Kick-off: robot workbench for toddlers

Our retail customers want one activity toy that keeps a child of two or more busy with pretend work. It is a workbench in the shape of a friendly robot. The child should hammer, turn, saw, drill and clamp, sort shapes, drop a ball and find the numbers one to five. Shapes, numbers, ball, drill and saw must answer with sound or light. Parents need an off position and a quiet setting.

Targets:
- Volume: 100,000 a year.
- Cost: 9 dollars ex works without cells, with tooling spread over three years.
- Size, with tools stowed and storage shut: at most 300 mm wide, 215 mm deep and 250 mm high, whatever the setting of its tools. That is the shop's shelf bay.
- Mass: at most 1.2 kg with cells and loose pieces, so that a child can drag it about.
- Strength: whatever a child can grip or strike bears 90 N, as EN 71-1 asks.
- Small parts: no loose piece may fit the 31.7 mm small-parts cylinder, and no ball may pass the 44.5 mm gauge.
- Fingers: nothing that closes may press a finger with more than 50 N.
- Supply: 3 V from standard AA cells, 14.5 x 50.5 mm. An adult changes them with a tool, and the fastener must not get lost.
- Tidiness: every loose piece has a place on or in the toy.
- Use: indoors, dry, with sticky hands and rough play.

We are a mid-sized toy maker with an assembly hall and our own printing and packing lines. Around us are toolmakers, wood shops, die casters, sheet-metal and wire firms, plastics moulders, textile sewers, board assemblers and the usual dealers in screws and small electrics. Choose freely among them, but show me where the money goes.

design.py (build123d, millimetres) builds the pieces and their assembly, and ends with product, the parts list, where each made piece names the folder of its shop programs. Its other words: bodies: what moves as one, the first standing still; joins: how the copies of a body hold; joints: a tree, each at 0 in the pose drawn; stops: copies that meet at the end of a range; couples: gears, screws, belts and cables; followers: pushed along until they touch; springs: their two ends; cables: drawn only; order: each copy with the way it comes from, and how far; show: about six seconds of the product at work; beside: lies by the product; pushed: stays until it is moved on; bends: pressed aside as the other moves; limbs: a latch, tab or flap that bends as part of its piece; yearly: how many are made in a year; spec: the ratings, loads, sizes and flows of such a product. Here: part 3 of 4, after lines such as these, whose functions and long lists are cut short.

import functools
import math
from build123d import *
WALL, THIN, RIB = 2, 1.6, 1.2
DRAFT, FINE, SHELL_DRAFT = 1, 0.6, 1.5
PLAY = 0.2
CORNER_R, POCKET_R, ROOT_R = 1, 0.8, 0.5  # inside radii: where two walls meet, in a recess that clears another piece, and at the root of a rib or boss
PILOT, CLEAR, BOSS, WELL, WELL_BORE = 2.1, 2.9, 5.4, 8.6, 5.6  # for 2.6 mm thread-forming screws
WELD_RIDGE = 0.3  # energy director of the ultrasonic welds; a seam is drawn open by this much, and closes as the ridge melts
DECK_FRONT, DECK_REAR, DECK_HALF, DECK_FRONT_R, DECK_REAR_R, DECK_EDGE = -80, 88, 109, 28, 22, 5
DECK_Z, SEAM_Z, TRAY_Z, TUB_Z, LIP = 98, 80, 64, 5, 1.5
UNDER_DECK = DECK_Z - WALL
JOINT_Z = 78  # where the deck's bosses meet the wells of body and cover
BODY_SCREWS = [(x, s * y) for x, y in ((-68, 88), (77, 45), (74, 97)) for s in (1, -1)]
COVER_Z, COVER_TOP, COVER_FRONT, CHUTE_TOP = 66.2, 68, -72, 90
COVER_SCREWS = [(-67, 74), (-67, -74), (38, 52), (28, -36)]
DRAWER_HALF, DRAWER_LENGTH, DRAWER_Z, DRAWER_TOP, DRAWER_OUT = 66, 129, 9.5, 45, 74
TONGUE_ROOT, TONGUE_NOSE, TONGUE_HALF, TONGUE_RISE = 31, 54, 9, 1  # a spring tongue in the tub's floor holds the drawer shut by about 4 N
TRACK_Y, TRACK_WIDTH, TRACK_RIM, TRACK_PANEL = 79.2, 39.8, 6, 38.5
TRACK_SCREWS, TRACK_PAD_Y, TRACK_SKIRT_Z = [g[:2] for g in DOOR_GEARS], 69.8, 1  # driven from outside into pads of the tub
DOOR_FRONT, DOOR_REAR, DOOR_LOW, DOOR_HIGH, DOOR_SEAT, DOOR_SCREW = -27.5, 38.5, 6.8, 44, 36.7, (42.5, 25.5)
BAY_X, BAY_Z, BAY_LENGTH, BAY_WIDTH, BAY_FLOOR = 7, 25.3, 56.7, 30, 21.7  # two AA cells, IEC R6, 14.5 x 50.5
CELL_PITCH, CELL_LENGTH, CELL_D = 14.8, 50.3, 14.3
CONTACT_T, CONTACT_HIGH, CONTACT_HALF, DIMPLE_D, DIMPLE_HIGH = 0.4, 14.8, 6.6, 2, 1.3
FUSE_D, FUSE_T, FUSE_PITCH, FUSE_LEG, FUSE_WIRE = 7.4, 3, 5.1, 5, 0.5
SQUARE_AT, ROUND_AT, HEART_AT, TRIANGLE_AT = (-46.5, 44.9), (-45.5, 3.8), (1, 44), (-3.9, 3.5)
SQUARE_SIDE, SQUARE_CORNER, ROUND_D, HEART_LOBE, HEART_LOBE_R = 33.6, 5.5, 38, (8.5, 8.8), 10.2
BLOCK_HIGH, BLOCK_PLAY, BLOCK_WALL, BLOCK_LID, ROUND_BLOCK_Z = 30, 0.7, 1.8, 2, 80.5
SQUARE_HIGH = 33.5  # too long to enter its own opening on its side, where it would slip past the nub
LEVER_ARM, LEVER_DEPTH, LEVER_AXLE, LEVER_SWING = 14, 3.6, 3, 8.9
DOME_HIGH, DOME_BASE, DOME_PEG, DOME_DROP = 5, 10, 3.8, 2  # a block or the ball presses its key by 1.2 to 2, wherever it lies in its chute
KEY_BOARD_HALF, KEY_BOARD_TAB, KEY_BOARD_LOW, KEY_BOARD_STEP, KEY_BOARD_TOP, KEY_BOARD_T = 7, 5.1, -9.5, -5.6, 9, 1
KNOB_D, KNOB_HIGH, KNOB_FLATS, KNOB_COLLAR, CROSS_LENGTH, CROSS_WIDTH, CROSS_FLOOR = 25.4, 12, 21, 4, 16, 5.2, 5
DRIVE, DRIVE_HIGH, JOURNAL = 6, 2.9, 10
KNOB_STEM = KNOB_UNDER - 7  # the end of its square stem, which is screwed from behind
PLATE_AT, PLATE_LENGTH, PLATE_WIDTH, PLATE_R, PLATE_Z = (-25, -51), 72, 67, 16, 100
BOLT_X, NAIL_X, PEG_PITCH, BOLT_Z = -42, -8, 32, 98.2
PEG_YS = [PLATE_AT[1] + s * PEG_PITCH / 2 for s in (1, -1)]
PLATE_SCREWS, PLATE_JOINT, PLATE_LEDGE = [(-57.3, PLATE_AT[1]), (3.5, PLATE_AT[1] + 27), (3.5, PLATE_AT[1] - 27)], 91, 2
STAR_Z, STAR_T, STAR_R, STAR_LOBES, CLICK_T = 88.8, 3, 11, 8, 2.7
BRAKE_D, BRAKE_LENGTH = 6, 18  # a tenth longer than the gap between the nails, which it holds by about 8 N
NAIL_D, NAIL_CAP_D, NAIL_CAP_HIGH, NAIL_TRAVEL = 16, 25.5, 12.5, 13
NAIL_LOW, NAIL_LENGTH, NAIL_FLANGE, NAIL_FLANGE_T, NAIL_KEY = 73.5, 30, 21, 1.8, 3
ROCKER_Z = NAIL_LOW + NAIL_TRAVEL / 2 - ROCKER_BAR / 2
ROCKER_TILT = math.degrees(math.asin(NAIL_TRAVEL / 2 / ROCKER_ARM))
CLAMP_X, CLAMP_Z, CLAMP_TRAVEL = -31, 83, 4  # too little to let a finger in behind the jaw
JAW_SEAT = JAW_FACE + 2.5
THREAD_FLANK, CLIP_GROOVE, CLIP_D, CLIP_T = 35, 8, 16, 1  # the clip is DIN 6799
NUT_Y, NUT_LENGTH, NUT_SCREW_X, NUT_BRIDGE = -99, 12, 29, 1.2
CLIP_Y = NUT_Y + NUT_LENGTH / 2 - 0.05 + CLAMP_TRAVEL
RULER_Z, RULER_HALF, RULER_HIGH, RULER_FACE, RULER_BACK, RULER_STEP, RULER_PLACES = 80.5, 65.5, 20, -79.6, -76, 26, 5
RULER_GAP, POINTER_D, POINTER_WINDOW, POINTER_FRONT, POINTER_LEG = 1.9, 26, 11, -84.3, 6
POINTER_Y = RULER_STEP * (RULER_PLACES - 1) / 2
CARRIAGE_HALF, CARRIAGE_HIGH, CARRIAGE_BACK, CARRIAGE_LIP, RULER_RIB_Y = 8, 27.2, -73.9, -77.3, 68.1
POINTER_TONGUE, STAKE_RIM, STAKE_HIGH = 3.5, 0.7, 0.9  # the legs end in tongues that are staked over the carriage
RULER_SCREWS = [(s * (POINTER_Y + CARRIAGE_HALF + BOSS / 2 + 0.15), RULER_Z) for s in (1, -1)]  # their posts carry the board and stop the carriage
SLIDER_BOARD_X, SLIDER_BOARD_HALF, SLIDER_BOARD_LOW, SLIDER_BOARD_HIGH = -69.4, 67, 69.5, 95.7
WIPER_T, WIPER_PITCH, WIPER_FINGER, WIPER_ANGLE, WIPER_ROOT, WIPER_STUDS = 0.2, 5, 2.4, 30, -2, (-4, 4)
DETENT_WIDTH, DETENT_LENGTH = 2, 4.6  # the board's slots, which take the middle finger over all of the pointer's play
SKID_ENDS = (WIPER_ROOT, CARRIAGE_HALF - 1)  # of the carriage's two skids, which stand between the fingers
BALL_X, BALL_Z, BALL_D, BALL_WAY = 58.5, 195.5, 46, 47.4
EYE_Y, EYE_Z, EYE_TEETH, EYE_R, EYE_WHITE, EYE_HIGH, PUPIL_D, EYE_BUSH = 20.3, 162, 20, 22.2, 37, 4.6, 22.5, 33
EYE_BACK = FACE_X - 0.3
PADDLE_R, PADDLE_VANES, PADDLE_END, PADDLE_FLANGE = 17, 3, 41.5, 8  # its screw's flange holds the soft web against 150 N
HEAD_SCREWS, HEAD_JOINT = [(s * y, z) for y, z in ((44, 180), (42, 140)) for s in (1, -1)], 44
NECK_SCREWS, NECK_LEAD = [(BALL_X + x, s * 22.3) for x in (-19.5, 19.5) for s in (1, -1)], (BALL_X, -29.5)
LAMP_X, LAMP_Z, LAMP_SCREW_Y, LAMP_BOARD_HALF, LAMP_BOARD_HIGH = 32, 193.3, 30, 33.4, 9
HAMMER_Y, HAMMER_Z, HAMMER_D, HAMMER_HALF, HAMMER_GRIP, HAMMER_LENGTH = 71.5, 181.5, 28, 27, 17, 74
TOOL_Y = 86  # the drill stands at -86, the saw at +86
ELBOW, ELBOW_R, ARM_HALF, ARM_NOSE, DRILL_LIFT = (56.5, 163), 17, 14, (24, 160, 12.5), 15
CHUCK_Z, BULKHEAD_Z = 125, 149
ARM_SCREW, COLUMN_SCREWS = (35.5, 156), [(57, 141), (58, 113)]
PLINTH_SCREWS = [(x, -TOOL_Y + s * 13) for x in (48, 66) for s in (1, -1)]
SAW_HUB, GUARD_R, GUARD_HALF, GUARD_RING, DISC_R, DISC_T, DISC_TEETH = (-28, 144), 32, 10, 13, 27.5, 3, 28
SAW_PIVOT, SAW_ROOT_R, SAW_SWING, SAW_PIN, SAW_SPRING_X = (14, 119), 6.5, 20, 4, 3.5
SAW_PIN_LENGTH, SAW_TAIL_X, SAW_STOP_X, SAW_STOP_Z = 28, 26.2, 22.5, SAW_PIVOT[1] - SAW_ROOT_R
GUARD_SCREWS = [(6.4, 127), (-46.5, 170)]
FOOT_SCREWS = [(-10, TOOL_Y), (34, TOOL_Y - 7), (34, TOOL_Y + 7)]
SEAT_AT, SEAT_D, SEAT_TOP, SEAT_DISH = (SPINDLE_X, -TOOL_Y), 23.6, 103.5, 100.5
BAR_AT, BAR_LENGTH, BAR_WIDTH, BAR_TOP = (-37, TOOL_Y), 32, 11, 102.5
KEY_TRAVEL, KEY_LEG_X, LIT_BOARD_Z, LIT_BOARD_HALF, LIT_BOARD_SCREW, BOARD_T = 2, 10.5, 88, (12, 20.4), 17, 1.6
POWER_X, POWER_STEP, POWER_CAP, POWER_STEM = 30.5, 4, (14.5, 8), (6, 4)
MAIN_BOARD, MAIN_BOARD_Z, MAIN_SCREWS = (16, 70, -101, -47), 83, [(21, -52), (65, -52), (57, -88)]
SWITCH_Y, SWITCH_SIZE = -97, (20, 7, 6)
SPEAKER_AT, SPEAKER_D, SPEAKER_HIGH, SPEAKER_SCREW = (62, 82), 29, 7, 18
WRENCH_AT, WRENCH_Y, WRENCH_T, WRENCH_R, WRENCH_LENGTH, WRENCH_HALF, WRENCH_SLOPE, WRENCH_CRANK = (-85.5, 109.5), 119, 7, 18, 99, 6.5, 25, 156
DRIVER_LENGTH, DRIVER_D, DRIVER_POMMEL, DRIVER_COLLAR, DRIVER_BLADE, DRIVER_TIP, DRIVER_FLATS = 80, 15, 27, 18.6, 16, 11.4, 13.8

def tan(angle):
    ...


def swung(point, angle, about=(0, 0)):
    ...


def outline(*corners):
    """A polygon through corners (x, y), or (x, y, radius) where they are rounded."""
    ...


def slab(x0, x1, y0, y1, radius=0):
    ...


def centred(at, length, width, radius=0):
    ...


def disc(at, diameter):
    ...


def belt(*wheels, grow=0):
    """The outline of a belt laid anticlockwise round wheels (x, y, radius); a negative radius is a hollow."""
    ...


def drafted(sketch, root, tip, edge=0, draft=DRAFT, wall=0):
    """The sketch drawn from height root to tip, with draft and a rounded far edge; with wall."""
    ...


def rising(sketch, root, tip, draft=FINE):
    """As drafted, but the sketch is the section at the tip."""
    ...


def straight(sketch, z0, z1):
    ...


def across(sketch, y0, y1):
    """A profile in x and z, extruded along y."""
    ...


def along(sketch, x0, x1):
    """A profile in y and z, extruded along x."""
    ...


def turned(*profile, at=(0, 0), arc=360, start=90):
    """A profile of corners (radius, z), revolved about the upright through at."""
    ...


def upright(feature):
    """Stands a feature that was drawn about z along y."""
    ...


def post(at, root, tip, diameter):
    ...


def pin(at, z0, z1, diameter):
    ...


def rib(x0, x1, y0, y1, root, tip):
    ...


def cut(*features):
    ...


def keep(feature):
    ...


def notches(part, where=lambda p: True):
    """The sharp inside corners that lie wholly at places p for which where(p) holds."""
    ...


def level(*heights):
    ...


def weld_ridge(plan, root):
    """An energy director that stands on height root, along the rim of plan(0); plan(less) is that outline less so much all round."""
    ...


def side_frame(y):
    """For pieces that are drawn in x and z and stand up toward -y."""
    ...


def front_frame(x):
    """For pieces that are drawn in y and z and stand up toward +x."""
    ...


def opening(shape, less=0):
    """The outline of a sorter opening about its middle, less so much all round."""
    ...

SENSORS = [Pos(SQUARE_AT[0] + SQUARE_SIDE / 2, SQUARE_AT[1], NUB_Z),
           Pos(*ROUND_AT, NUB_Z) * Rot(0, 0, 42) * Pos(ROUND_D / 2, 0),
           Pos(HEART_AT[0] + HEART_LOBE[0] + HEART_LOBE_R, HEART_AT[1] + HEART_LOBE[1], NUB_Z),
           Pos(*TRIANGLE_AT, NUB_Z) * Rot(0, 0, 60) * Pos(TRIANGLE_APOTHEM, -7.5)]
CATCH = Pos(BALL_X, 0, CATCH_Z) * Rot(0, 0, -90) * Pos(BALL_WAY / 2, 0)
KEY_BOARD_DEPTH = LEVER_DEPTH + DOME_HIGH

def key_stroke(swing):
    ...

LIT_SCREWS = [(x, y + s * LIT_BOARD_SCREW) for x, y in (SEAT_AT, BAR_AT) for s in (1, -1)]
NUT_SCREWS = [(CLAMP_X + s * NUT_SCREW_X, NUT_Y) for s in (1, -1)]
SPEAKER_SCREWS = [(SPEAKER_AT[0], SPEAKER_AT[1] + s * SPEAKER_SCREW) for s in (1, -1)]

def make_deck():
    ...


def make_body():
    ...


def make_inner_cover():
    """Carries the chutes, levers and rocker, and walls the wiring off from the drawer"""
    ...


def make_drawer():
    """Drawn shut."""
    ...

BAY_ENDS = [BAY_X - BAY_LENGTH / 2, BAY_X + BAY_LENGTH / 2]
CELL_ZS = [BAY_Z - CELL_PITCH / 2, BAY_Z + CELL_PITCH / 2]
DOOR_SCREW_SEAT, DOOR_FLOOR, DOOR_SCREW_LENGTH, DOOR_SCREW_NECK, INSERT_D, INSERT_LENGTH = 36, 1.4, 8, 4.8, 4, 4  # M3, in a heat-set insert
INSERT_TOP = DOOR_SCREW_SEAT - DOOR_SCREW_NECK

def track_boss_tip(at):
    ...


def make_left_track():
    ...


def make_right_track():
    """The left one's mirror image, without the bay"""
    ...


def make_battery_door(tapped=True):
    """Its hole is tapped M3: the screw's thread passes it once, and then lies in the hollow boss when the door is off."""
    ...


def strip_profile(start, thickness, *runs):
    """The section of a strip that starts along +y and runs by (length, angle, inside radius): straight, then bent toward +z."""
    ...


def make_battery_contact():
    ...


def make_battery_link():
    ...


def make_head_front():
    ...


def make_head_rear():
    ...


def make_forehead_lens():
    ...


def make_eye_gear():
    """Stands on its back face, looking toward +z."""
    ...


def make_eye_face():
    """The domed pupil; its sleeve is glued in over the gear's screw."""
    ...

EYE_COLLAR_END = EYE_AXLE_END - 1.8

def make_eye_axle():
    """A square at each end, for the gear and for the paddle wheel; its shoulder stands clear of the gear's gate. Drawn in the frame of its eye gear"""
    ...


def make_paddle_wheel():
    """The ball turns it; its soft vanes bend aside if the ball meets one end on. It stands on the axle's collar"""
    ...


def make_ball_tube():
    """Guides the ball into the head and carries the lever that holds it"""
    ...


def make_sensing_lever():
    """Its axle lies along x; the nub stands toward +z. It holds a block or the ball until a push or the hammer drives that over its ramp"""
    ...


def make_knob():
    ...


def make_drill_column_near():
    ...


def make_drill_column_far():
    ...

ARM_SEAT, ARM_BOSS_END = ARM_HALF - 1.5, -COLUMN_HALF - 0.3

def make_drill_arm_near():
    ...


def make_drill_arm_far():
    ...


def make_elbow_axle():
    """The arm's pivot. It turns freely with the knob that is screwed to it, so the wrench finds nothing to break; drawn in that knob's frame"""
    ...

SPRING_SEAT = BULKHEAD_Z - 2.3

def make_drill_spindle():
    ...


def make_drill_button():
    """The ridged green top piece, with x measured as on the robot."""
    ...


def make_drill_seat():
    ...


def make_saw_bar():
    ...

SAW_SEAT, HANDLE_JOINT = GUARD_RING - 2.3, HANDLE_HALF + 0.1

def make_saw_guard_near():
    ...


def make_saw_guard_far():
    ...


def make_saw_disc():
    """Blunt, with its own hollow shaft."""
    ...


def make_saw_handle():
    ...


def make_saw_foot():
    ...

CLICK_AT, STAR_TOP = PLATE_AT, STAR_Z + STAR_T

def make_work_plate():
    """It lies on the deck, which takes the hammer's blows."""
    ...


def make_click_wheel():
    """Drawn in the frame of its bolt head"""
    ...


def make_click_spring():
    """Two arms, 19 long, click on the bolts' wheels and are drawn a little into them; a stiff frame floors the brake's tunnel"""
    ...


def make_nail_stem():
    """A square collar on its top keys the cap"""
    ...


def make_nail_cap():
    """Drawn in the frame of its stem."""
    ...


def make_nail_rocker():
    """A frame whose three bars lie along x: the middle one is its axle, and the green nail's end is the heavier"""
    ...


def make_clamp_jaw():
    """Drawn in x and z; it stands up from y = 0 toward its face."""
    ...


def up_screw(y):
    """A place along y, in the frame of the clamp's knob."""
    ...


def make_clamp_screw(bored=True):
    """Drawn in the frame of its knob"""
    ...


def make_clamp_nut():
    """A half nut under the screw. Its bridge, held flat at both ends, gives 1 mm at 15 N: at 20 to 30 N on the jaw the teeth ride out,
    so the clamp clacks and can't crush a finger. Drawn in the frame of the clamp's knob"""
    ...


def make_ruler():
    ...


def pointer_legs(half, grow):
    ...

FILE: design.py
def make_pointer(staked=True):
    """Its legs bear on the carriage with their shoulders; their tongues pass it and are staked over its back"""
    back, shoulder = DECK_FRONT - 0.3, RULER_BACK + PLAY
    tongues, heads = pointer_legs(POINTER_TONGUE, -0.04), pointer_legs(POINTER_TONGUE, STAKE_RIM)
    with BuildPart() as pointer:
        add(turned((POINTER_WINDOW / 2, back), (POINTER_WINDOW / 2 + 1.2, POINTER_FRONT + 0.8), (9.5, POINTER_FRONT + 0.8), (10, POINTER_FRONT), (POINTER_D / 2 - 0.3, POINTER_FRONT, 1.4), (POINTER_D / 2, back)))
        add([drafted(leg, back - 0.1, shoulder, draft=FINE) for leg in pointer_legs(POINTER_LEG - 1, 0)])
        stock = 0 if staked else STAKE_HIGH * heads[0].area / pointer_legs(POINTER_TONGUE, -0.07)[0].area
        add([drafted(tongue, shoulder, CARRIAGE_BACK + stock, draft=FINE) for tongue in tongues])
        if staked:
            add([straight(head, CARRIAGE_BACK, CARRIAGE_BACK + STAKE_HIGH) for head in heads])
    return pointer.part


def make_carriage(staked=True):
    """Its two studs are staked over the wiper. Its lips run behind the window's edges, so that the shell takes a pull on the pointer;
    its skids run just clear of the board, so that the board takes a push and the wiper's fingers aren't bent flat"""
    studs, wiper = [(WIPER_ROOT - 3, z) for z in WIPER_STUDS], CARRIAGE_BACK + WIPER_T
    front, edge, window = RULER_BACK + PLAY, CARRIAGE_HIGH / 2, RULER_HIGH / 2 + RULER_GAP
    lip = [(window - PLAY, front), (window - PLAY, CARRIAGE_LIP), (window + 0.6, CARRIAGE_LIP), (edge - 0.05, front - 0.5), (edge, front)]
    with BuildPart() as carriage:
        add(straight(centred((0, 0), 2 * CARRIAGE_HALF, CARRIAGE_HIGH, 2), front, CARRIAGE_BACK))
        add([along(outline(*[(s * z, x) for z, x in lip][::s]), 2 - CARRIAGE_HALF, CARRIAGE_HALF - 2) for s in (1, -1)])
        add([rib(*SKID_ENDS, s * (WIPER_PITCH - RIB) / 2, s * (WIPER_PITCH + RIB) / 2, CARRIAGE_BACK - 0.1, SLIDER_BOARD_X - PLAY) for s in (1, -1)])
        fillet(notches(carriage.part, level(CARRIAGE_BACK)), ROOT_R)
        cut(*[straight(slot, RULER_BACK, CARRIAGE_BACK + 1) for slot in pointer_legs(POINTER_TONGUE, 0)])
        add([pin(at, CARRIAGE_BACK - 0.1, wiper + (0.1 if staked else 1.8), 2) for at in studs])
        if staked:
            add([pin(at, wiper, wiper + 0.8, 3) for at in studs])
    return carriage.part


WIPER_BEND, WIPER_TIP = 0.8, 1.5
WIPER_LENGTH = round((SLIDER_BOARD_X - CARRIAGE_BACK - WIPER_T - (2 * WIPER_BEND + WIPER_T) * (1 - math.cos(math.radians(WIPER_ANGLE)))) / math.sin(math.radians(WIPER_ANGLE)), 1)
WIPER_TOUCH = WIPER_ROOT + (2 * WIPER_BEND + WIPER_T) * math.sin(math.radians(WIPER_ANGLE)) + WIPER_LENGTH * math.cos(math.radians(WIPER_ANGLE))


def make_wiper():
    """Three fingers along y: common, detent and number"""
    half = WIPER_PITCH + WIPER_FINGER / 2
    finger = strip_profile((WIPER_ROOT - 1.5, 0), WIPER_T, (1.5, WIPER_ANGLE, WIPER_BEND), (WIPER_LENGTH, -2 * WIPER_ANGLE, WIPER_BEND), (WIPER_TIP, 0, 0))
    with BuildPart() as wiper:
        add(straight(slab(-half, half, WIPER_ROOT - 5.5, WIPER_ROOT - 0.8), 0, WIPER_T))
        add([along(finger, k * WIPER_PITCH - WIPER_FINGER / 2, k * WIPER_PITCH + WIPER_FINGER / 2) for k in (-1, 0, 1)])
        cut(*[pin((x, WIPER_ROOT - 3), -1, 1, 2.1) for x in WIPER_STUDS])
    return wiper.part


# Electrics

TOGGLE, TOGGLE_LENGTH = 3, 4


def make_power_cap():
    """Drawn about the middle of its slot in the seam; -y is outward."""
    (length, high), (stem, thick) = POWER_CAP, POWER_STEM
    inner, fork, shutter = WALL + 0.3, SWITCH_Y - SWITCH_SIZE[1] / 2 + DECK_HALF - 1, POWER_STEM[0] / 2 + 2 * POWER_STEP + 0.5
    with BuildPart() as thumb:
        add([drafted(slab(-length / 2 - 1, length / 2 + 1, -3.4, -PLAY), 0, way * high, draft=2) for way in (1, -1)])
        keep(across(centred((0, 0), length, high, high / 2 - 0.5), -5, 1))
        cut(*[rising(centred((x, -3.5), 1, 1.4), way * high, 0, DRAFT) for x in (-4.2, -1.4, 1.4, 4.2) for way in (1, -1)])
    with BuildPart() as cap:
        add(thumb.part)
        add([drafted(plan, 0, way * rise) for way in (1, -1) for plan, rise in (
            (slab(-stem / 2, stem / 2, -1, inner + 0.5), thick / 2),
            (outline((-shutter, inner), (shutter, inner), (shutter, inner + 1.4), (3.4, inner + 1.4), (3.4, fork), (TOGGLE / 2 + 0.05, fork), (TOGGLE / 2 + 0.05, inner + 2),
                     (-TOGGLE / 2 - 0.05, inner + 2), (-TOGGLE / 2 - 0.05, fork), (-3.4, fork), (-3.4, inner + 1.4), (-shutter, inner + 1.4)), 2.9))])
    return cap.part


def make_speaker_strap():
    with BuildPart() as strap:
        with BuildSketch():
            SlotCenterToCenter(2 * SPEAKER_SCREW, 8, rotation=90)
            with Locations((0, SPEAKER_SCREW), (0, -SPEAKER_SCREW)):
                Circle(CLEAR / 2, mode=Mode.SUBTRACT)
        extrude(amount=-WALL)
    return strap.part


def bare_board(plan, thickness, holes):
    with BuildPart() as board:
        add(straight(plan, 0, thickness))
        cut(*[pin(hole, -1, thickness + 1, hole[2]) for hole in holes])
    return board.part


# Each board's corners and holes (x, y, diameter), seen from its component side
DOME_HOLES = [(s * DOME_PEG, s * DOME_PEG, 1.5) for s in (1, -1)]
KEY_BOARD = [(s * x, y) for s, way in ((1, 1), (-1, -1)) for x, y in
             [(KEY_BOARD_TAB, KEY_BOARD_LOW), (KEY_BOARD_TAB, KEY_BOARD_STEP), (KEY_BOARD_HALF, KEY_BOARD_STEP), (KEY_BOARD_HALF, KEY_BOARD_TOP)][::way]]
box_corners = lambda x0, x1, y0, y1: [(x0, y0), (x1, y0), (x1, y1), (x0, y1)]
LIT_BOARD, LIT_BOARD_HOLES = box_corners(-LIT_BOARD_HALF[0], LIT_BOARD_HALF[0], -LIT_BOARD_HALF[1], LIT_BOARD_HALF[1]), DOME_HOLES + [(0, s * LIT_BOARD_SCREW, CLEAR) for s in (1, -1)]
LAMP_BOARD, LAMP_BOARD_HOLES = box_corners(-LAMP_BOARD_HALF, LAMP_BOARD_HALF, -LAMP_BOARD_HIGH / 2, LAMP_BOARD_HIGH / 2), [(s * LAMP_SCREW_Y, 0, CLEAR) for s in (1, -1)]
SLIDER_BOARD = box_corners(-SLIDER_BOARD_HALF, SLIDER_BOARD_HALF, SLIDER_BOARD_LOW - RULER_Z, SLIDER_BOARD_HIGH - RULER_Z)
DETENTS = [(RULER_STEP * k - POINTER_Y - WIPER_TOUCH, 0) for k in range(RULER_PLACES)]
SLIDER_BOARD_HOLES = [(y, 0, CLEAR) for y, _ in RULER_SCREWS]
MAIN_BOARD_CORNERS, MAIN_BOARD_HOLES = box_corners(MAIN_BOARD[0], MAIN_BOARD[1], -MAIN_BOARD[3], -MAIN_BOARD[2]), [(x, -y, CLEAR) for x, y in MAIN_SCREWS]


# Where the leads are soldered
KEY_PADS, LAMP_PADS = [(x, 7) for x in (-1.3, 1.3)], [(x, 0) for x in (19.7, 22.3)]
LIT_PADS, SLIDER_PADS = [(-10.2 + 2.3 * k, 11.5) for k in range(3)], [(40 - 2.3 * k, -9) for k in range(RULER_PLACES + 1)]


def make_key_board():
    return bare_board(outline(*KEY_BOARD), KEY_BOARD_T, DOME_HOLES)


def make_lit_board():
    return bare_board(outline(*LIT_BOARD), BOARD_T, LIT_BOARD_HOLES)


def make_lamp_board():
    return bare_board(outline(*LAMP_BOARD), KEY_BOARD_T, LAMP_BOARD_HOLES)


def make_slider_board():
    with BuildPart() as board:
        add(bare_board(outline(*SLIDER_BOARD), BOARD_T, SLIDER_BOARD_HOLES))
        with BuildSketch():
            with Locations(*DETENTS):
                SlotOverall(DETENT_LENGTH, DETENT_WIDTH, rotation=90)
        extrude(amount=BOARD_T, mode=Mode.SUBTRACT)
    return board.part


def make_main_board():
    return bare_board(outline(*MAIN_BOARD_CORNERS), BOARD_T, MAIN_BOARD_HOLES)


# Loose pieces

def block_cup(shape, high=BLOCK_HIGH):
    plan = lambda less: opening(shape, BLOCK_PLAY + less)
    with BuildPart() as cup:
        add(drafted(plan(0), BLOCK_LID, high, 2.6, FINE))
        cut(drafted(plan(BLOCK_WALL), BLOCK_LID, high - 2.3, 0.8, FINE), straight(plan(3.8), high - 0.7, high + 1))
    return cup.part

def block_lid(shape):
    plan = lambda less: opening(shape, BLOCK_PLAY + less)
    with BuildPart() as lid:
        add([drafted(plan(0), BLOCK_LID, 0, 1.5), drafted(plan(BLOCK_WALL + 0.1), BLOCK_LID, BLOCK_LID + 1.5)])
        cut(straight(plan(BLOCK_WALL + 1.3), BLOCK_LID, BLOCK_LID + 2))
        add(weld_ridge(lambda less: plan(0.7 + less), BLOCK_LID))
    return lid.part


def make_square_block():
    return block_cup("square", SQUARE_HIGH)


def make_round_block():
    return block_cup("round")


def make_heart_block():
    return block_cup("heart")


def make_triangle_block():
    return block_cup("triangle")


def make_square_lid():
    return block_lid("square")


def make_round_lid():
    return block_lid("round")


def make_heart_lid():
    return block_lid("heart")


def make_triangle_lid():
    return block_lid("triangle")


def make_ball_half():
    """A tongue on one side of the rim and a rebate on the other let two alike halves locate each other."""
    r = BALL_D / 2
    with BuildPart() as ball:
        with BuildSketch(Plane.XZ):
            Circle(r)
            Circle(r - WALL, mode=Mode.SUBTRACT)
            Rectangle(r, r, align=(Align.MIN, Align.MIN), mode=Mode.INTERSECT)
        revolve(axis=Axis.Z)
        add(turned((r - WALL, 0), (r - 1.05, 0), (r - 1.1, -1.2), (r - WALL + 0.05, -1.2), arc=170, start=5))
        add(turned((r - 0.75, 0), (r - 0.25, 0), (r - 0.42, -WELD_RIDGE), (r - 0.58, -WELD_RIDGE), arc=176, start=2))
        cut(turned((r - 3, 0), (r - 1, 0), (r - 1.03, 1.3), (r - 3, 1.3), arc=178, start=181))
    return ball.part


def make_hammer_half():
    """Head along x, handle toward -y; a peg and a socket let two alike halves locate each other."""
    def form(wall):
        r, end, grip = HAMMER_D / 2 - wall, HAMMER_HALF - wall, HAMMER_GRIP / 2 - wall
        with BuildPart() as body:
            add(Rot(0, 90, 0) * turned((0, -end - 0.8), (r, -end, 4 - wall), (r, end, 4 - wall), (0, end + 0.8), arc=180, start=90))
            add(upright(turned((0, 0), (0, wall - HAMMER_LENGTH - 0.5), (grip, wall - HAMMER_LENGTH, 6 - wall), (grip, 0), arc=180, start=180)))
        return body.part

    pegs = [(s * 17, 0) for s in (1, -1)]
    with BuildPart() as room:
        add(form(WALL))
        cut(*[post(at, HAMMER_D / 2, 0, 4.2 if at[0] > 0 else 5.4) for at in pegs])
    with BuildPart() as hammer:
        add(form(0))
        cut(room.part)
        add(pin(pegs[0], -2.5, 0, 2.9))
        r, grip = (HAMMER_D - WALL) / 2, (HAMMER_GRIP - WALL) / 2
        runs = [(0.5, HAMMER_HALF - 4, r, r), (HAMMER_HALF - 0.6, HAMMER_HALF - 0.6, 3 - r, r - 3), (grip + 1, HAMMER_HALF - 4, -r, -r), (grip, grip, 6 - HAMMER_LENGTH, -r - 1)]
        add([drafted(slab(x0 - 0.25, x1 + 0.25, y0 - 0.25, y1 + 0.25), 0, -WELD_RIDGE, draft=30) for x0, x1, y0, y1 in runs])
        cut(pin(pegs[1], -1, 10, 3))
    return hammer.part


def make_wrench():
    """Flat on z = 0, its handle along +x; the far side is cored."""
    jaw = lambda u, v, r: (*swung((u, v), WRENCH_CRANK), r)
    gap, neck = KNOB_FLATS / 2 + 0.3, WRENCH_HALF + 5
    throat = math.sqrt((WRENCH_R + 5.6) ** 2 - neck ** 2)
    plan = belt((WRENCH_LENGTH - WRENCH_HALF, 0, WRENCH_HALF), (throat, neck, -5), (0, 0, WRENCH_R), jaw(12.2, -gap - 2.4, 2.4), jaw(-1.2, 2.5 - gap, -2.5), jaw(-5.4, 0, -2.5),
                jaw(-1.2, gap - 2.5, -2.5), jaw(12.2, gap + 2.4, 2.4), (0, 0, WRENCH_R), (throat, -neck, -5))
    with BuildPart() as wrench:
        add(drafted(plan, 0, WRENCH_T, 1.6))
        cut(drafted(plan, 0, WRENCH_T - 0.4, 1.8 + ROOT_R, DRAFT, 1.8))
    return wrench.part


def make_screwdriver():
    """Along z, from the pommel to the cross blade, which reaches into the arms of a knob's cross over their whole depth."""
    r, collar, neck = DRIVER_D / 2, DRIVER_COLLAR / 2, DRIVER_LENGTH - DRIVER_BLADE
    with BuildPart() as blades:
        add([across(slab(-collar, collar, neck - 2, DRIVER_LENGTH + 1), -1.5, 1.5), straight(outline((0, -collar), (1.3, -collar), (1.6, 0), (1.3, collar), (-1.3, collar), (-1.6, 0), (-1.3, -collar)), neck - 2, DRIVER_LENGTH + 1)])
        keep(turned((0, neck - 2), (collar - 0.3, neck - 2), (collar - 0.5, neck + 2), (DRIVER_TIP / 2, DRIVER_LENGTH - 0.2, 1.5), (0, DRIVER_LENGTH), start=0))
    with BuildPart() as driver:
        add(turned((0, 0), (DRIVER_POMMEL / 2, 0, 1.2), (DRIVER_POMMEL / 2, 3, 1.2), (r, 4, 2), (r, neck - 10.5), (collar, neck - 8, 1), (collar, neck - 0.6, 0.6), (0, neck), start=0))
        add(blades.part)
        cut(drafted(disc((0, 0), DRIVER_D - 3.4), 0, neck - 2.2, draft=FINE),
            *[along(outline((s * (r + 0.2), 8), (s * DRIVER_FLATS / 2, 10), (s * DRIVER_FLATS / 2, neck - 13.5), (s * (r + 0.2), neck - 11.5)), -r, r) for s in (1, -1)])
    return driver.part


# Springs and bought parts

DRILL_SPRING = dict(wire=0.9, outer=14.4, active_coils=5, free_length=24, fitted_length=round(SPRING_SEAT - CHUCK_Z - WALL - 0.4, 1))
SAW_SPRING = dict(wire=0.8, outer=8, active_coils=6, free_length=20, fitted_length=SAW_STOP_Z - DECK_Z)
BATTERY_SPRING = dict(wire=0.45, outer=5.6, active_coils=4, free_length=10, fitted_length=round(BAY_LENGTH - 2 * CONTACT_T - DIMPLE_HIGH - CELL_LENGTH, 1))


def coil(wire, outer, fitted_length, **_):
    with BuildPart() as spring:
        with BuildSketch():
            Circle(outer / 2)
            Circle(outer / 2 - wire, mode=Mode.SUBTRACT)
        extrude(amount=fitted_length)
    return spring.part


def make_drill_spring():
    return coil(**DRILL_SPRING)


def make_saw_spring():
    return coil(**SAW_SPRING)


def make_battery_spring():
    return coil(**BATTERY_SPRING)


def pan_screw(shank, head, high):
    with BuildPart() as screw:
        add(turned(*shank, (head / 2, 0), (head / 2, high * 0.58), (head / 3, high), (0, high)))
        cut(*[straight(centred((0, 0), *size), high * 0.45, high + 1) for size in ((head / 2, 0.6), (0.6, head / 2))])
    return screw.part


def make_tapping_screw(length=8):
    return pan_screw([(0, -length), (0.25, -length), (1.3, 2.1 - length), (1.3, 0)], 4.9, 2.16)


def make_flange_screw(length=8):
    with BuildPart() as screw:
        add([make_tapping_screw(length), pin((0, 0), 0, 0.7, PADDLE_FLANGE)])
    return screw.part


def make_fuse():
    """A radial square plate; its legs point to -z."""
    with BuildPart() as fuse:
        add(across(slab(-FUSE_D / 2, FUSE_D / 2, 0, FUSE_D, 1), -FUSE_T / 2, FUSE_T / 2))
        add([pin((s * FUSE_PITCH / 2, 0), -FUSE_LEG, 1, FUSE_WIRE) for s in (1, -1)])
    return fuse.part


def make_door_screw():
    """Its neck keeps it captive in the door."""
    tip, neck = -DOOR_SCREW_LENGTH, -DOOR_SCREW_NECK
    return pan_screw([(0, tip), (1.2, tip), (1.5, tip + 0.3), (1.5, neck), (1.1, neck + 0.3), (1.1, 0)], 5.6, 2.4)


def make_door_insert():
    with BuildPart() as insert:
        with BuildSketch():
            Circle(INSERT_D / 2)
            Circle(1.5, mode=Mode.SUBTRACT)
        extrude(amount=-INSERT_LENGTH)
    return insert.part


def make_clamp_clip():
    with BuildPart() as clip:
        add(pin((0, 0), 0, CLIP_T, CLIP_D))
        cut(pin((0, 0), 0, CLIP_T, CLIP_GROOVE), straight(slab(0, CLIP_D, -3.5, 3.5), 0, CLIP_T))
    return clip.part


def make_nail_brake():
    with BuildPart() as cord:
        Cylinder(BRAKE_D / 2, BRAKE_LENGTH, align=(Align.CENTER, Align.CENTER, Align.MIN))
    return cord.part


def make_saw_pin():
    """The knurl at one end, which bites into the foot, isn't drawn"""
    with BuildPart() as dowel:
        Cylinder(SAW_PIN / 2, SAW_PIN_LENGTH, align=(Align.CENTER, Align.CENTER, Align.MIN))
        chamfer(dowel.edges().filter_by(GeomType.CIRCLE), 0.3)
    return dowel.part


def make_cell():
    with BuildPart() as cell:
        add(turned((0, 0), (CELL_D / 2, 0, 0.5), (CELL_D / 2, CELL_LENGTH - 1.2, 0.5), (2.55, CELL_LENGTH - 1.2), (2.55, CELL_LENGTH), (0, CELL_LENGTH)))
    return cell.part


def make_silicone_key(swing=0):
    """Drawn as a lever that has swung so far presses it."""
    pressed = key_stroke(swing)
    with BuildPart() as key:
        add([straight(centred((0, 0), DOME_BASE, DOME_BASE, 0.8), 0, 1), turned((0, 0.5), (4.2, 0.5), (4.2, 1), (2.6, 3 - pressed), (2.5, DOME_HIGH + 1), (0, DOME_HIGH + 1)),
             *[pin(hole, -1.6, 0.5, hole[2] + 0.04) for hole in DOME_HOLES]])
        cut(Pos(0, 0, DOME_HIGH - pressed) * Rot(-swing, 0, 0) * pin((0, 0), 0, DOME_HIGH, DOME_BASE))
    return key.part


def make_speaker():
    """Its face on z = 0, the magnet below."""
    r = SPEAKER_D / 2
    with BuildPart() as speaker:
        add(turned((0, -1.5), (r - 1.5, -0.8), (r - 1.5, 0), (r, 0), (r, -2.8), (7, -4), (7, -SPEAKER_HIGH), (0, -SPEAKER_HIGH)))
        add(straight(centred((-10, 0), 3, 9), -2.5, -4.4))  # solder tags
    return speaker.part


def make_switch_case():
    """Hangs under the board, which is z = 0."""
    length, deep_, high = SWITCH_SIZE
    with BuildPart() as case:
        add(straight(centred((0, 0), length, deep_), 0, -high))
        cut(straight(slab(-POWER_STEP - TOGGLE / 2 - 0.03, POWER_STEP + TOGGLE / 2 + 0.03, -deep_, 1), -1.2, -1.3 - TOGGLE))
    return case.part


def make_switch_slider():
    with BuildPart() as slider:
        add(straight(slab(-TOGGLE / 2, TOGGLE / 2, -SWITCH_SIZE[1] / 2 - TOGGLE_LENGTH, 0.95), -1.25, -1.25 - TOGGLE))
    return slider.part


# Places

UP, DOWN, FRONT, REAR, LEFT, RIGHT = (0, 0, 1), (0, 0, -1), (-1, 0, 0), (1, 0, 0), (0, -1, 0), (0, 1, 0)


def facing(point, way, x_dir=None):
    return Plane(origin=point, x_dir=x_dir, z_dir=way).location


def from_below(places, z):
    return [facing((x, y, z), DOWN) for x, y in places]


LEFT_TRACK, HEAD, DRILL, SAW = side_frame(-TRACK_Y), front_frame(BALL_X), side_frame(-TOOL_Y), side_frame(TOOL_Y)
EYES = [facing((EYE_BACK, s * EYE_Y, EYE_Z), FRONT, LEFT) * Rot(0, 0, turn) for s, turn in ((1, 0), (-1, 180 / EYE_TEETH))]
PADDLE = EYES[0] * facing((0, 0, EYE_COLLAR_END), DOWN, REAR)
BOLTS = [Pos(BOLT_X, y, BOLT_Z) for y in PEG_YS]
NAILS = [Pos(NAIL_X, y, NAIL_LOW + lift) for y, lift in zip(PEG_YS, (0, NAIL_TRAVEL))]
CLAMP = side_frame(JAW_SEAT - PLAY) * Pos(CLAMP_X, CLAMP_Z)
KNOBS = [CLAMP, DRILL * Pos(*ELBOW, ARM_SEAT + 0.1), SAW * Pos(*SAW_HUB, SAW_SEAT + PLAY)]
SENSOR_FRAMES = [place * facing((0, 0, 0), FRONT, LEFT) for place in (*SENSORS, CATCH)]
LEVER_POSES = [0, LEVER_SWING, 0, 0, 0]  # the round block presses the second
LEVERS = [frame * Pos(0, -LEVER_ARM, -LEVER_DEPTH) * Rot(-angle, 0, 0) for frame, angle in zip(SENSOR_FRAMES, LEVER_POSES)]
DOMES = [frame * Pos(0, -DOME_DROP, -KEY_BOARD_DEPTH) for frame in SENSOR_FRAMES] + [Pos(*at, LIT_BOARD_Z) for at in (SEAT_AT, BAR_AT)]
POINTER = front_frame(0) * Pos(POINTER_Y, RULER_Z)
LAMP, SLIDER = facing((LAMP_X + KEY_BOARD_T, 0, LAMP_Z), FRONT, LEFT), facing((SLIDER_BOARD_X + BOARD_T, 0, RULER_Z), FRONT, LEFT)
SWITCH = Pos(POWER_X, SWITCH_Y, MAIN_BOARD_Z - BOARD_T)
BAY_TOP, CELL_Y = -TRACK_Y - BAY_FLOOR - CONTACT_HIGH, -TRACK_Y - BAY_FLOOR - CELL_D / 2 - 0.05
CELL_SEATS = [facing((BAY_X - s * (BAY_LENGTH / 2 - CONTACT_T), CELL_Y, z), (s, 0, 0)) for s, z in zip((-1, 1), CELL_ZS)]
TAG_X, TAG_Y = BAY_ENDS[1] - CONTACT_T / 2, BAY_TOP + CONTACT_HIGH + 4.3
FUSE = facing((BAY_ENDS[1] + FUSE_WIRE / 2, TAG_Y + FUSE_LEG - 2.2, CELL_ZS[1] + 1 + FUSE_PITCH / 2), RIGHT, UP)  # one leg lies along the plus contact's tag
WELD_GAP = Pos(0, 0, WELD_RIDGE)
DRAWER_FLOOR = DRAWER_Z + WALL
SQUARE_BLOCK = Pos(-116, 24, DRAWER_FLOOR + SQUARE_SIDE / 2 - BLOCK_PLAY - (SQUARE_HIGH / 2 - BLOCK_LID) * tan(FINE)) * Rot(0, 0, -8) * Rot(90 + FINE, 0, 0) * Pos(0, 0, -SQUARE_HIGH / 2)
HEART_BLOCK = Pos(-75, -5.5, DRAWER_FLOOR) * Rot(0, 0, -2)
TRIANGLE_BLOCK = Pos(-103, -43, DRAWER_FLOOR) * Rot(0, 0, -2)
ROUND_BLOCK = Pos(*ROUND_AT, ROUND_BLOCK_Z)
BALL, HAMMER = Pos(BALL_X, 0, BALL_Z), side_frame(HAMMER_Y) * Pos(BALL_X, HAMMER_Z)
DRIVER_LEAN = math.degrees(math.atan2((DRIVER_POMMEL - DRIVER_COLLAR) / 2, DRIVER_LENGTH - DRIVER_BLADE - 3))
SCREWDRIVER = Pos(-185, 170, 0) * Rot(0, 0, 20) * Rot(90 + DRIVER_LEAN, 0, 0) * Pos(0, DRIVER_POMMEL / 2, -1.9)

# JST sockets under the main board: place, number of poles and pitch. Only those of drill and saw are alike, and these have one pin-out.
# Sorter, ruler and cells stand over the cover's open corner, and are plugged once it is on
JST_PH, JST_ZH, WIRE_D, WIRE_COLOURS = 2, 1.5, 0.8, ("red", "black", "yellow", "blue", "green", "white")
SOCKETS = {"sorter": (28, -86, 8, JST_PH), "head": (53, -51.5, 4, JST_PH), "ruler": (45.5, -86, 6, JST_PH), "saw": (46, -58.5, 3, JST_PH),
           "speaker": (55, -58.5, 2, JST_ZH), "drill": (22.5, -73, 3, JST_PH), "cells": (48, -95, 2, JST_PH)}

if __name__ == "__main__":
    screw, knob, lever = make_tapping_screw(), make_knob(), make_sensing_lever()
    eye_gear, eye_face, click_wheel, nail_stem, nail_cap = make_eye_gear(), make_eye_face(), make_click_wheel(), make_nail_stem(), make_nail_cap()
    key_board, lit_board, silicone_key, contact, cell = make_key_board(), make_lit_board(), make_silicone_key(), make_battery_contact(), make_cell()
    ball_half, hammer_half, eye_axle, battery_spring = make_ball_half(), make_hammer_half(), make_eye_axle(), make_battery_spring()
    assembly = Compound(children=[
        Location() * make_deck(),  # Deck-1
        Location() * make_body(),  # Body-1
        Location() * make_inner_cover(),  # Inner cover-1
        Pos(-DRAWER_OUT, 0, 0) * make_drawer(),  # Drawer-1
        LEFT_TRACK * make_left_track(),  # Left track-1
        side_frame(TRACK_Y) * make_right_track(),  # Right track-1
        LEFT_TRACK * make_battery_door(),  # Battery door-1
        LEFT_TRACK * Pos(*DOOR_SCREW, DOOR_SCREW_SEAT) * make_door_screw(),  # Door screw-1
        LEFT_TRACK * Pos(*DOOR_SCREW, INSERT_TOP) * make_door_insert(),  # Door insert-1
        *[facing((BAY_ENDS[1], BAY_TOP, z), FRONT, UP) * contact for z in CELL_ZS],  # Battery contact
        facing((BAY_ENDS[0], BAY_TOP, BAY_Z), REAR, DOWN) * make_battery_link(),  # Battery link-1
        FUSE * make_fuse(),  # Fuse-1
        *[place * battery_spring for place in CELL_SEATS],  # Battery spring
        *[place * Pos(0, 0, BATTERY_SPRING["fitted_length"]) * cell for place in CELL_SEATS],  # Cell
        HEAD * make_head_front(),  # Head front-1
        HEAD * make_head_rear(),  # Head rear-1
        HEAD * make_forehead_lens(),  # Forehead lens-1
        LAMP * make_lamp_board(),  # Lamp board-1
        *[place * eye_gear for place in EYES],  # Eye gear
        *[place * Pos(0, 0, EYE_HIGH) * eye_face for place in EYES],  # Eye face
        *[place * eye_axle for place in EYES],  # Eye axle
        PADDLE * make_paddle_wheel(),  # Paddle wheel-1
        PADDLE * Pos(0, 0, DRIVE_HIGH + WALL) * make_flange_screw(),  # Paddle screw-1
        Location() * make_ball_tube(),  # Ball tube-1
        DRILL * make_drill_column_near(),  # Drill column near-1
        DRILL * make_drill_column_far(),  # Drill column far-1
        DRILL * make_drill_arm_near(),  # Drill arm near-1
        DRILL * make_drill_arm_far(),  # Drill arm far-1
        KNOBS[1] * make_elbow_axle(),  # Elbow axle-1
        Pos(*SEAT_AT) * make_drill_spindle(),  # Drill spindle-1
        Pos(*SEAT_AT, SPRING_SEAT - DRILL_SPRING["fitted_length"]) * make_drill_spring(),  # Drill spring-1
        Pos(0, -TOOL_Y, 0) * make_drill_button(),  # Drill button-1
        Location() * make_drill_seat(),  # Drill seat-1
        Location() * make_saw_foot(),  # Saw foot-1
        SAW * make_saw_guard_near(),  # Saw guard near-1
        SAW * make_saw_guard_far(),  # Saw guard far-1
        SAW * Pos(*SAW_HUB) * make_saw_disc(),  # Saw disc-1
        SAW * make_saw_handle(),  # Saw handle-1
        SAW * Pos(*SAW_PIVOT, -SAW_PIN_LENGTH / 2) * make_saw_pin(),  # Saw pin-1
        Pos(SAW_SPRING_X, TOOL_Y, DECK_Z) * make_saw_spring(),  # Saw spring-1
        Location() * make_saw_bar(),  # Saw bar-1
        *[place * knob for place in KNOBS],  # Knob
        BOLTS[0] * knob,  # Teal bolt-1
        BOLTS[1] * knob,  # Orange bolt-1
        Location() * make_work_plate(),  # Work plate-1
        *[place * click_wheel for place in BOLTS],  # Click wheel
        Pos(*CLICK_AT, STAR_TOP - CLICK_T) * make_click_spring(),  # Click spring-1
        facing((NAIL_X, PLATE_AT[1] - BRAKE_LENGTH / 2, STAR_TOP + BRAKE_D / 2 + 0.02), RIGHT) * make_nail_brake(),  # Nail brake-1
        NAILS[0] * nail_stem,  # Green nail stem-1
        NAILS[0] * nail_cap,  # Green nail cap-1
        NAILS[1] * nail_stem,  # Purple nail stem-1
        NAILS[1] * nail_cap,  # Purple nail cap-1
        Pos(NAIL_X, PLATE_AT[1], ROCKER_Z) * Rot(-ROCKER_TILT, 0, 0) * make_nail_rocker(),  # Nail rocker-1
        side_frame(0) * make_clamp_jaw(),  # Clamp jaw-1
        CLAMP * make_clamp_screw(),  # Clamp screw-1
        CLAMP * make_clamp_nut(),  # Clamp nut-1
        CLAMP * Pos(0, 0, up_screw(CLIP_Y) - CLIP_T) * Rot(0, 0, 90) * make_clamp_clip(),  # Clamp clip-1
        front_frame(0) * make_ruler(),  # Ruler-1
        POINTER * make_pointer(),  # Pointer-1
        POINTER * make_carriage(),  # Carriage-1
        facing((CARRIAGE_BACK, POINTER_Y, RULER_Z), REAR, DOWN) * make_wiper(),  # Wiper-1
        SLIDER * make_slider_board(),  # Slider board-1
        *[place * lever for place in LEVERS],  # Sensing lever
        *[place * silicone_key for place in DOMES if place is not DOMES[1]],  # Silicone key
        DOMES[1] * make_silicone_key(LEVER_SWING),  # Pressed key-1
        *[place * Pos(0, 0, -KEY_BOARD_T) * key_board for place in DOMES[:5]],  # Key board
        *[place * Pos(0, 0, -BOARD_T) * lit_board for place in DOMES[5:]],  # Lit board
        facing((0, 0, MAIN_BOARD_Z), DOWN, REAR) * make_main_board(),  # Main board-1
        SWITCH * make_switch_case(),  # Switch case-1
        SWITCH * make_switch_slider(),  # Switch slider-1
        Pos(POWER_X, -DECK_HALF, SEAM_Z) * make_power_cap(),  # Power cap-1
        Pos(*SPEAKER_AT, UNDER_DECK) * make_speaker(),  # Speaker-1
        Pos(*SPEAKER_AT, UNDER_DECK - SPEAKER_HIGH) * make_speaker_strap(),  # Speaker strap-1
        SQUARE_BLOCK * WELD_GAP * make_square_block(),  # Square block-1
        SQUARE_BLOCK * make_square_lid(),  # Square lid-1
        ROUND_BLOCK * WELD_GAP * make_round_block(),  # Round block-1
        ROUND_BLOCK * make_round_lid(),  # Round lid-1
        HEART_BLOCK * WELD_GAP * make_heart_block(),  # Heart block-1
        HEART_BLOCK * make_heart_lid(),  # Heart lid-1
        TRIANGLE_BLOCK * WELD_GAP * make_triangle_block(),  # Triangle block-1
        TRIANGLE_BLOCK * make_triangle_lid(),  # Triangle lid-1
        *[BALL * place * ball_half for place in (WELD_GAP, Rot(180, 0, 0))],  # Ball half
        *[HAMMER * Rot(0, turn, 0) * Pos(0, 0, WELD_RIDGE / 2) * hammer_half for turn in (0, 180)],  # Hammer half
        side_frame(WRENCH_Y) * Pos(*WRENCH_AT) * Rot(0, 0, -WRENCH_SLOPE) * make_wrench(),  # Wrench-1
        SCREWDRIVER * make_screwdriver(),  # Screwdriver-1
        *[place * screw for place in from_below(BODY_SCREWS, JOINT_Z - WALL)],  # Body screw
        *[place * screw for place in from_below(COVER_SCREWS, JOINT_Z - WALL)],  # Cover screw
        *[place * screw for place in from_below(PLATE_SCREWS, PLATE_JOINT - WALL)],  # Plate screw
        *[place * screw for place in from_below(LIT_SCREWS, LIT_BOARD_Z - BOARD_T) + from_below(MAIN_SCREWS, MAIN_BOARD_Z - BOARD_T)],  # Board screw
        *[place * screw for place in from_below(NUT_SCREWS, CLAMP_Z - NUT_BRIDGE)],  # Bridge screw
        *[place * screw for place in from_below(SPEAKER_SCREWS, UNDER_DECK - SPEAKER_HIGH - WALL)],  # Speaker screw
        *[place * screw for place in from_below(NECK_SCREWS + PLINTH_SCREWS + FOOT_SCREWS, UNDER_DECK)],  # Deck screw
        *[facing((x, s * (TRACK_Y + track_boss_tip((x, z)) + WALL), z), (0, s, 0)) * screw for s in (-1, 1) for x, z in TRACK_SCREWS],  # Track screw
        *[facing((SLIDER_BOARD_X + BOARD_T, y, z), REAR) * screw for y, z in RULER_SCREWS],  # Ruler screw
        *[facing((HEAD_JOINT + WALL, y, z), REAR) * screw for y, z in HEAD_SCREWS],  # Head screw
        *[facing((LAMP_X + KEY_BOARD_T, s * LAMP_SCREW_Y, LAMP_Z), REAR) * screw for s in (1, -1)],  # Lamp screw
        *[place * Pos(0, 0, THIN) * screw for place in EYES],  # Eye screw
        *[place * facing((0, 0, KNOB_STEM - WALL), DOWN) * screw for place in KNOBS + BOLTS],  # Knob screw
        *[place * facing((0, 0, NAIL_LENGTH - WALL), DOWN) * screw for place in NAILS],  # Nail screw
        facing((*CLICK_AT, STAR_TOP - CLICK_T), DOWN) * screw,  # Click screw-1
        *[DRILL * facing((*at, -WALL), DOWN) * screw for at in COLUMN_SCREWS],  # Column screw
        DRILL * facing((*ARM_SCREW, -WALL), DOWN) * screw,  # Arm screw-1
        *[SAW * facing((*at, z - WALL), DOWN) * screw for at, z in zip(GUARD_SCREWS, (0, -HANDLE_JOINT))],  # Guard screw
    ])


# The product

YELLOW, TEAL, LIME, GREY, WHITE = "#fbd816 plastic", "#2fbfbb plastic", "#bcd117 plastic", "#cfd0d2 plastic", "#f4f4f2 plastic"
RED, CORAL, BLUE, PURPLE, ORANGE = "#d8162f plastic", "#ea4349 plastic", "#3f8fd2 plastic", "#8f489d plastic", "#f2701a plastic"


def made(name, finish, material="ABS", **more):
    return {name: {"folder": name.lower().replace(" ", "_"), "material": material, "finish": finish, **more}}


def copies(name, *numbers):
    """Copies of a piece: 1 to n, or the first to the last."""
    first, last = numbers if len(numbers) == 2 else (1, *numbers)
    return [f"{name}-{n}" for n in range(first, last + 1)]


def put(names, way=None, travel=30, **more):
    return {"put": [names] if isinstance(names, str) else names, **({"from": way, "travel": travel} if way else {}), **more}


def hinge(name, at, axis, limits=None, on="frame", **more):
    return {"name": name, "type": "hinge", "on": on, "moves": name, "at": at, "axis": axis, **({"range": limits} if limits else {}), **more}


def slide(name, at, axis, limits, on="frame", **more):
    return {**hinge(name, at, axis, limits, on, **more), "type": "slide"}


def on_board(place, x, y, z=0):
    return (place * Pos(x, y, z)).position


def leads(socket, pole, pads, *route):
    """Wires side by side from their pads along a route, and from the inner cover up into a plug's poles."""
    x, y, poles, pitch = SOCKETS[socket]
    wires = []
    for k, pad in enumerate(pads):
        at, aside = x + pitch * (pole + k - (poles + 1) / 2), Vector(0.5, 0.5, 0.45 if len(pads) < 4 else 0) * (k - (len(pads) - 1) / 2)
        back = (Vector(route[-1][0] - at, route[-1][1] - y, 0)).normalized() * 3.5
        points = [Vector(pad), *[Vector(p) + aside for p in route], Vector(at, y, COVER_TOP + 1) + back, Vector(at, y, COVER_TOP + 4.5), Vector(at, y, MAIN_BOARD_Z - BOARD_T)]
        ways = [(b - p).normalized() + (p - a).normalized() for a, p, b in zip(points, points[1:-3], points[2:])]
        ways = [points[1] - points[0], *ways, -back, Vector(UP), Vector(UP)]
        wires.append({"d": WIRE_D, "finish": f"{WIRE_COLOURS[k]} plastic", "through": [["frame", tuple(p), tuple(w.normalized())] for p, w in zip(points, ways)]})
    return wires


def key_lead(n, side):
    """The pads of a lever's key board, and where its wires leave it sideways."""
    return [on_board(DOMES[n], *pad, 0.4) for pad in KEY_PADS], on_board(DOMES[n], side * 7.5, KEY_PADS[0][1], 1.6)


def crossing(lane):
    """In the duct between the roof of the ball's chute and the deck, and down before the main board."""
    return (23 + lane, 8, 93), (23 + lane, -12, 93), (29 + lane, -27, 92.6), (35 + lane / 2, -34, 86), (37 + lane / 2, -40, 74)


def to_hatch(x):
    """On the cover under the main board, in a bow that lets the plug be drawn out through the open corner."""
    return (x + 8, -50, 70.5), (x + 10, -62, 70), (x + 2, -74, 70)

def down_neck(x):
    return (x, NECK_LEAD[1] - 0.5, 118), (x, NECK_LEAD[1], DECK_Z), (x, NECK_LEAD[1] - 1, 88), (x, -39, 74)


LEVER_NAMES = ["square lever", "round lever", "heart lever", "triangle lever", "ball lever"]
KEYS = ["Silicone key-1", "Pressed key-1", *copies("Silicone key", 2, 6)]
SHAPES = ["Square", "Round", "Heart", "Triangle"]
WRENCH_WAY = (-math.cos(math.radians(WRENCH_SLOPE)), 0, math.sin(math.radians(WRENCH_SLOPE)))
BALL_DROP = BALL_Z - UNDER_DECK  # its guided way; from there it falls free on the ramp and rolls through the drawer's scoop
TONGUE_SWING = math.degrees(TONGUE_RISE / (TONGUE_NOSE - TONGUE_ROOT))
BLOCK_DROP = ROUND_BLOCK_Z - DRAWER_FLOOR - BLOCK_HIGH - WELD_RIDGE  # on to the heart block; once out of its chute it tumbles free

product = {
    "name": "Robot workbench for toddlers",
    "yearly": 100000,
    "pieces": {name: piece for entry in [
        *[made(name, YELLOW) for name in ("Deck", "Inner cover", "Triangle block", "Triangle lid")],
        *[made(name, TEAL) for name in ("Body", "Head front", "Head rear", "Ball tube")],
        *[made(name, LIME) for name in ("Drawer", "Drill button", "Saw handle", "Screwdriver")],
        *[made(name, GREY) for name in ("Left track", "Right track", "Battery door", "Knob", "Work plate", "Clamp jaw", "Drill spindle", "Saw disc")], made("Elbow axle", GREY, "acetal (POM)"),
        *[made(name, WHITE) for name in ("Eye gear", "Ruler", "Speaker strap")],
        *[made(name, CORAL) for name in ("Drill column near", "Drill column far", "Drill arm near", "Drill arm far")],
        *[made(name, RED) for name in ("Drill seat", "Saw bar")],  # translucent, as is the forehead's lens, so that the lamps shine through
        *[made(name, RED) for name in ("Power cap", "Square block", "Square lid", "Wrench")], made("Pointer", RED, set=True),
        *[made(name, BLUE) for name in ("Saw foot", "Saw guard near", "Saw guard far", "Heart block", "Heart lid")],
        *[made(name, PURPLE) for name in ("Round block", "Round lid")],
        made("Hammer half", ORANGE), made("Ball half", "#ee2f5a plastic"), made("Carriage", WHITE, set=True), made("Forehead lens", "#0a8fe6 plastic"), made("Eye face", "#10172e plastic"),
        made("Teal bolt", TEAL, folder="knob"), made("Orange bolt", ORANGE, folder="knob"),
        *[made(f"{name} nail {part}", colour, folder=f"nail_{part}") for name, colour in (("Green", LIME), ("Purple", PURPLE)) for part in ("stem", "cap")],
        *[made(name, WHITE, "acetal (POM)") for name in ("Eye axle", "Click wheel", "Nail rocker", "Clamp screw", "Sensing lever")],
        made("Clamp nut", WHITE, "PA6"), made("Paddle wheel", "light grey rubber", "TPE"), made("Click spring", WHITE, "acetal (POM)", flexible=True),
        *[made(name, "nickel", "brass C260") for name in ("Battery contact", "Battery link")], made("Wiper", "nickel", "phosphor bronze", flexible=True),
        *[made(name, "steel", "spring steel") for name in ("Drill spring", "Saw spring")], made("Battery spring", "nickel", "spring steel"),
        *[made(name, "green", "FR4") for name in ("Main board", "Slider board", "Key board", "Lit board", "Lamp board")],
        {f"{name} screw": {"bought": "TAPPING 2.6x8"} for name in ("Body", "Cover", "Plate", "Board", "Bridge", "Speaker", "Deck", "Track", "Head", "Eye", "Knob", "Nail", "Click", "Column", "Arm", "Guard", "Lamp", "Ruler")},
        {name: {"bought": "silicone key switch 10 x 10 x 5 with carbon pill, 1.5 N, closes at 0.7 mm, 2 mm travel with overtravel", "material": "silicone", "finish": "light grey rubber", "grams": 0.2}
         for name in ("Silicone key", "Pressed key")},  # one article; the round block presses one of the seven
        {"Door insert": {"bought": "INSERT M3x4"}, "Clamp clip": {"bought": "DIN6799 8"}, "Cell": {"bought": "CELL AA"},
         "Door screw": {"bought": "captive pan screw M3 x 8 with a 2.2 neck", "material": "steel", "finish": "zinc steel", "grams": 0.6,
                        "threads": [{"male": True, "d": 3, "pitch": 0.5, "from": (0, 0, -DOOR_SCREW_NECK), "to": (0, 0, -DOOR_SCREW_LENGTH)}]},
         "Paddle screw": {"bought": "washer-head tapping screw 2.6 x 8 with an 8 mm flange", "material": "steel", "finish": "zinc steel", "grams": 0.7,
                          "threads": [{"male": True, "d": 2.6, "pitch": -1, "from": (0, 0, 0), "to": (0, 0, -8)}]},
         "Fuse": {"bought": "resettable PTC fuse 0.5 A 6 V, radial, 5.1 mm pitch", "material": "plastic", "finish": "#d9a520 plastic", "grams": 0.3},
         "Saw pin": {"bought": "knurled pin 4 x 28, 4.3 over the knurl", "material": "steel", "finish": "zinc steel", "grams": 2.8},
         "Nail brake": {"bought": "silicone cord 6 mm, 50 Shore A, cut 18 long", "material": "silicone", "finish": "light grey rubber", "grams": 0.6},
         "Speaker": {"bought": "speaker 29 mm 8 ohm 0.5 W", "material": "steel", "finish": "zinc steel", "grams": 7},
         "Switch case": {"bought": "slide switch 2P3T 0.5 A, right angle, 4 mm steps", "material": "steel", "finish": "zinc steel", "grams": 1.5},
         "Switch slider": {"bought": "slide switch 2P3T 0.5 A, right angle, 4 mm steps", "material": "acetal (POM)", "finish": "black plastic", "grams": 0.1}},
    ] for name, piece in entry.items()},
    "bodies": {
        "frame": ["Deck-1", "Body-1"],
        "drawer": ["Drawer-1", *[f"{shape} {part}-1" for shape in ("Square", "Heart", "Triangle") for part in ("block", "lid")]],  # these blocks lie loose in it
        "round block": ["Round block-1", "Round lid-1"],
        "ball": copies("Ball half", 2),
        "hammer": copies("Hammer half", 2),
        "wrench": ["Wrench-1"],
        "right eye": ["Eye gear-1", "Eye face-1", "Eye screw-1", "Eye axle-1", "Paddle wheel-1", "Paddle screw-1"],
        "left eye": ["Eye gear-2", "Eye face-2", "Eye screw-2", "Eye axle-2"],
        "drill arm": ["Drill arm near-1", "Drill arm far-1", "Arm screw-1"],
        "elbow knob": ["Elbow axle-1", "Knob-2", "Knob screw-2"],
        "spindle": ["Drill spindle-1", "Drill button-1"],
        "drill seat": ["Drill seat-1"],
        "saw arm": ["Saw guard near-1", "Saw guard far-1", "Saw handle-1", *copies("Guard screw", 2)],
        "saw disc": ["Saw disc-1", "Knob-3", "Knob screw-3"],
        "saw bar": ["Saw bar-1"],
        "jaw": ["Clamp jaw-1"],
        "clamp screw": ["Clamp screw-1", "Clamp clip-1", "Knob-1", "Knob screw-1"],
        "teal bolt": ["Teal bolt-1", "Click wheel-1", "Knob screw-4"],
        "orange bolt": ["Orange bolt-1", "Click wheel-2", "Knob screw-5"],
        "green nail": ["Green nail stem-1", "Green nail cap-1", "Nail screw-1"],
        "purple nail": ["Purple nail stem-1", "Purple nail cap-1", "Nail screw-2"],
        "rocker": ["Nail rocker-1"],
        "pointer": ["Pointer-1", "Carriage-1", "Wiper-1"],
        "power slider": ["Power cap-1", "Switch slider-1"],
        **{name: [copy] for name, copy in zip(LEVER_NAMES, copies("Sensing lever", 5))},
    },
    "joins": [
        # All welds are ultrasonic, each on its energy director
        *[[f"{shape} lid-1", f"{shape} block-1", "weld"] for shape in SHAPES],
        *[[copy, "Drawer-1", "rests"] for copy in ("Square block-1", "Heart lid-1", "Triangle lid-1")],
        [*copies("Ball half", 2), "weld"], [*copies("Hammer half", 2), "weld"], ["Pointer-1", "Carriage-1", "stake"], ["Carriage-1", "Wiper-1", "stake"],
        *[[f"Eye face-{n}", f"Eye gear-{n}", "glue"] for n in (1, 2)],
        ["Drill button-1", "Drill spindle-1", "glue"], ["Saw pin-1", "Saw foot-1", "press"],
        ["Door insert-1", "Left track-1", "press"],  # melted in by its knurl
        ["Battery spring-1", "Battery contact-1", "solder"], ["Battery spring-2", "Battery link-1", "solder"], ["Battery link-1", "Left track-1", "glue"],
        ["Switch case-1", "Main board-1", "solder"], ["Fuse-1", "Battery contact-2", "solder"],
        *[[key, board, "press"] for key, board in zip(KEYS, copies("Key board", 5) + copies("Lit board", 2))],  # by soft pegs that are pulled through
    ],
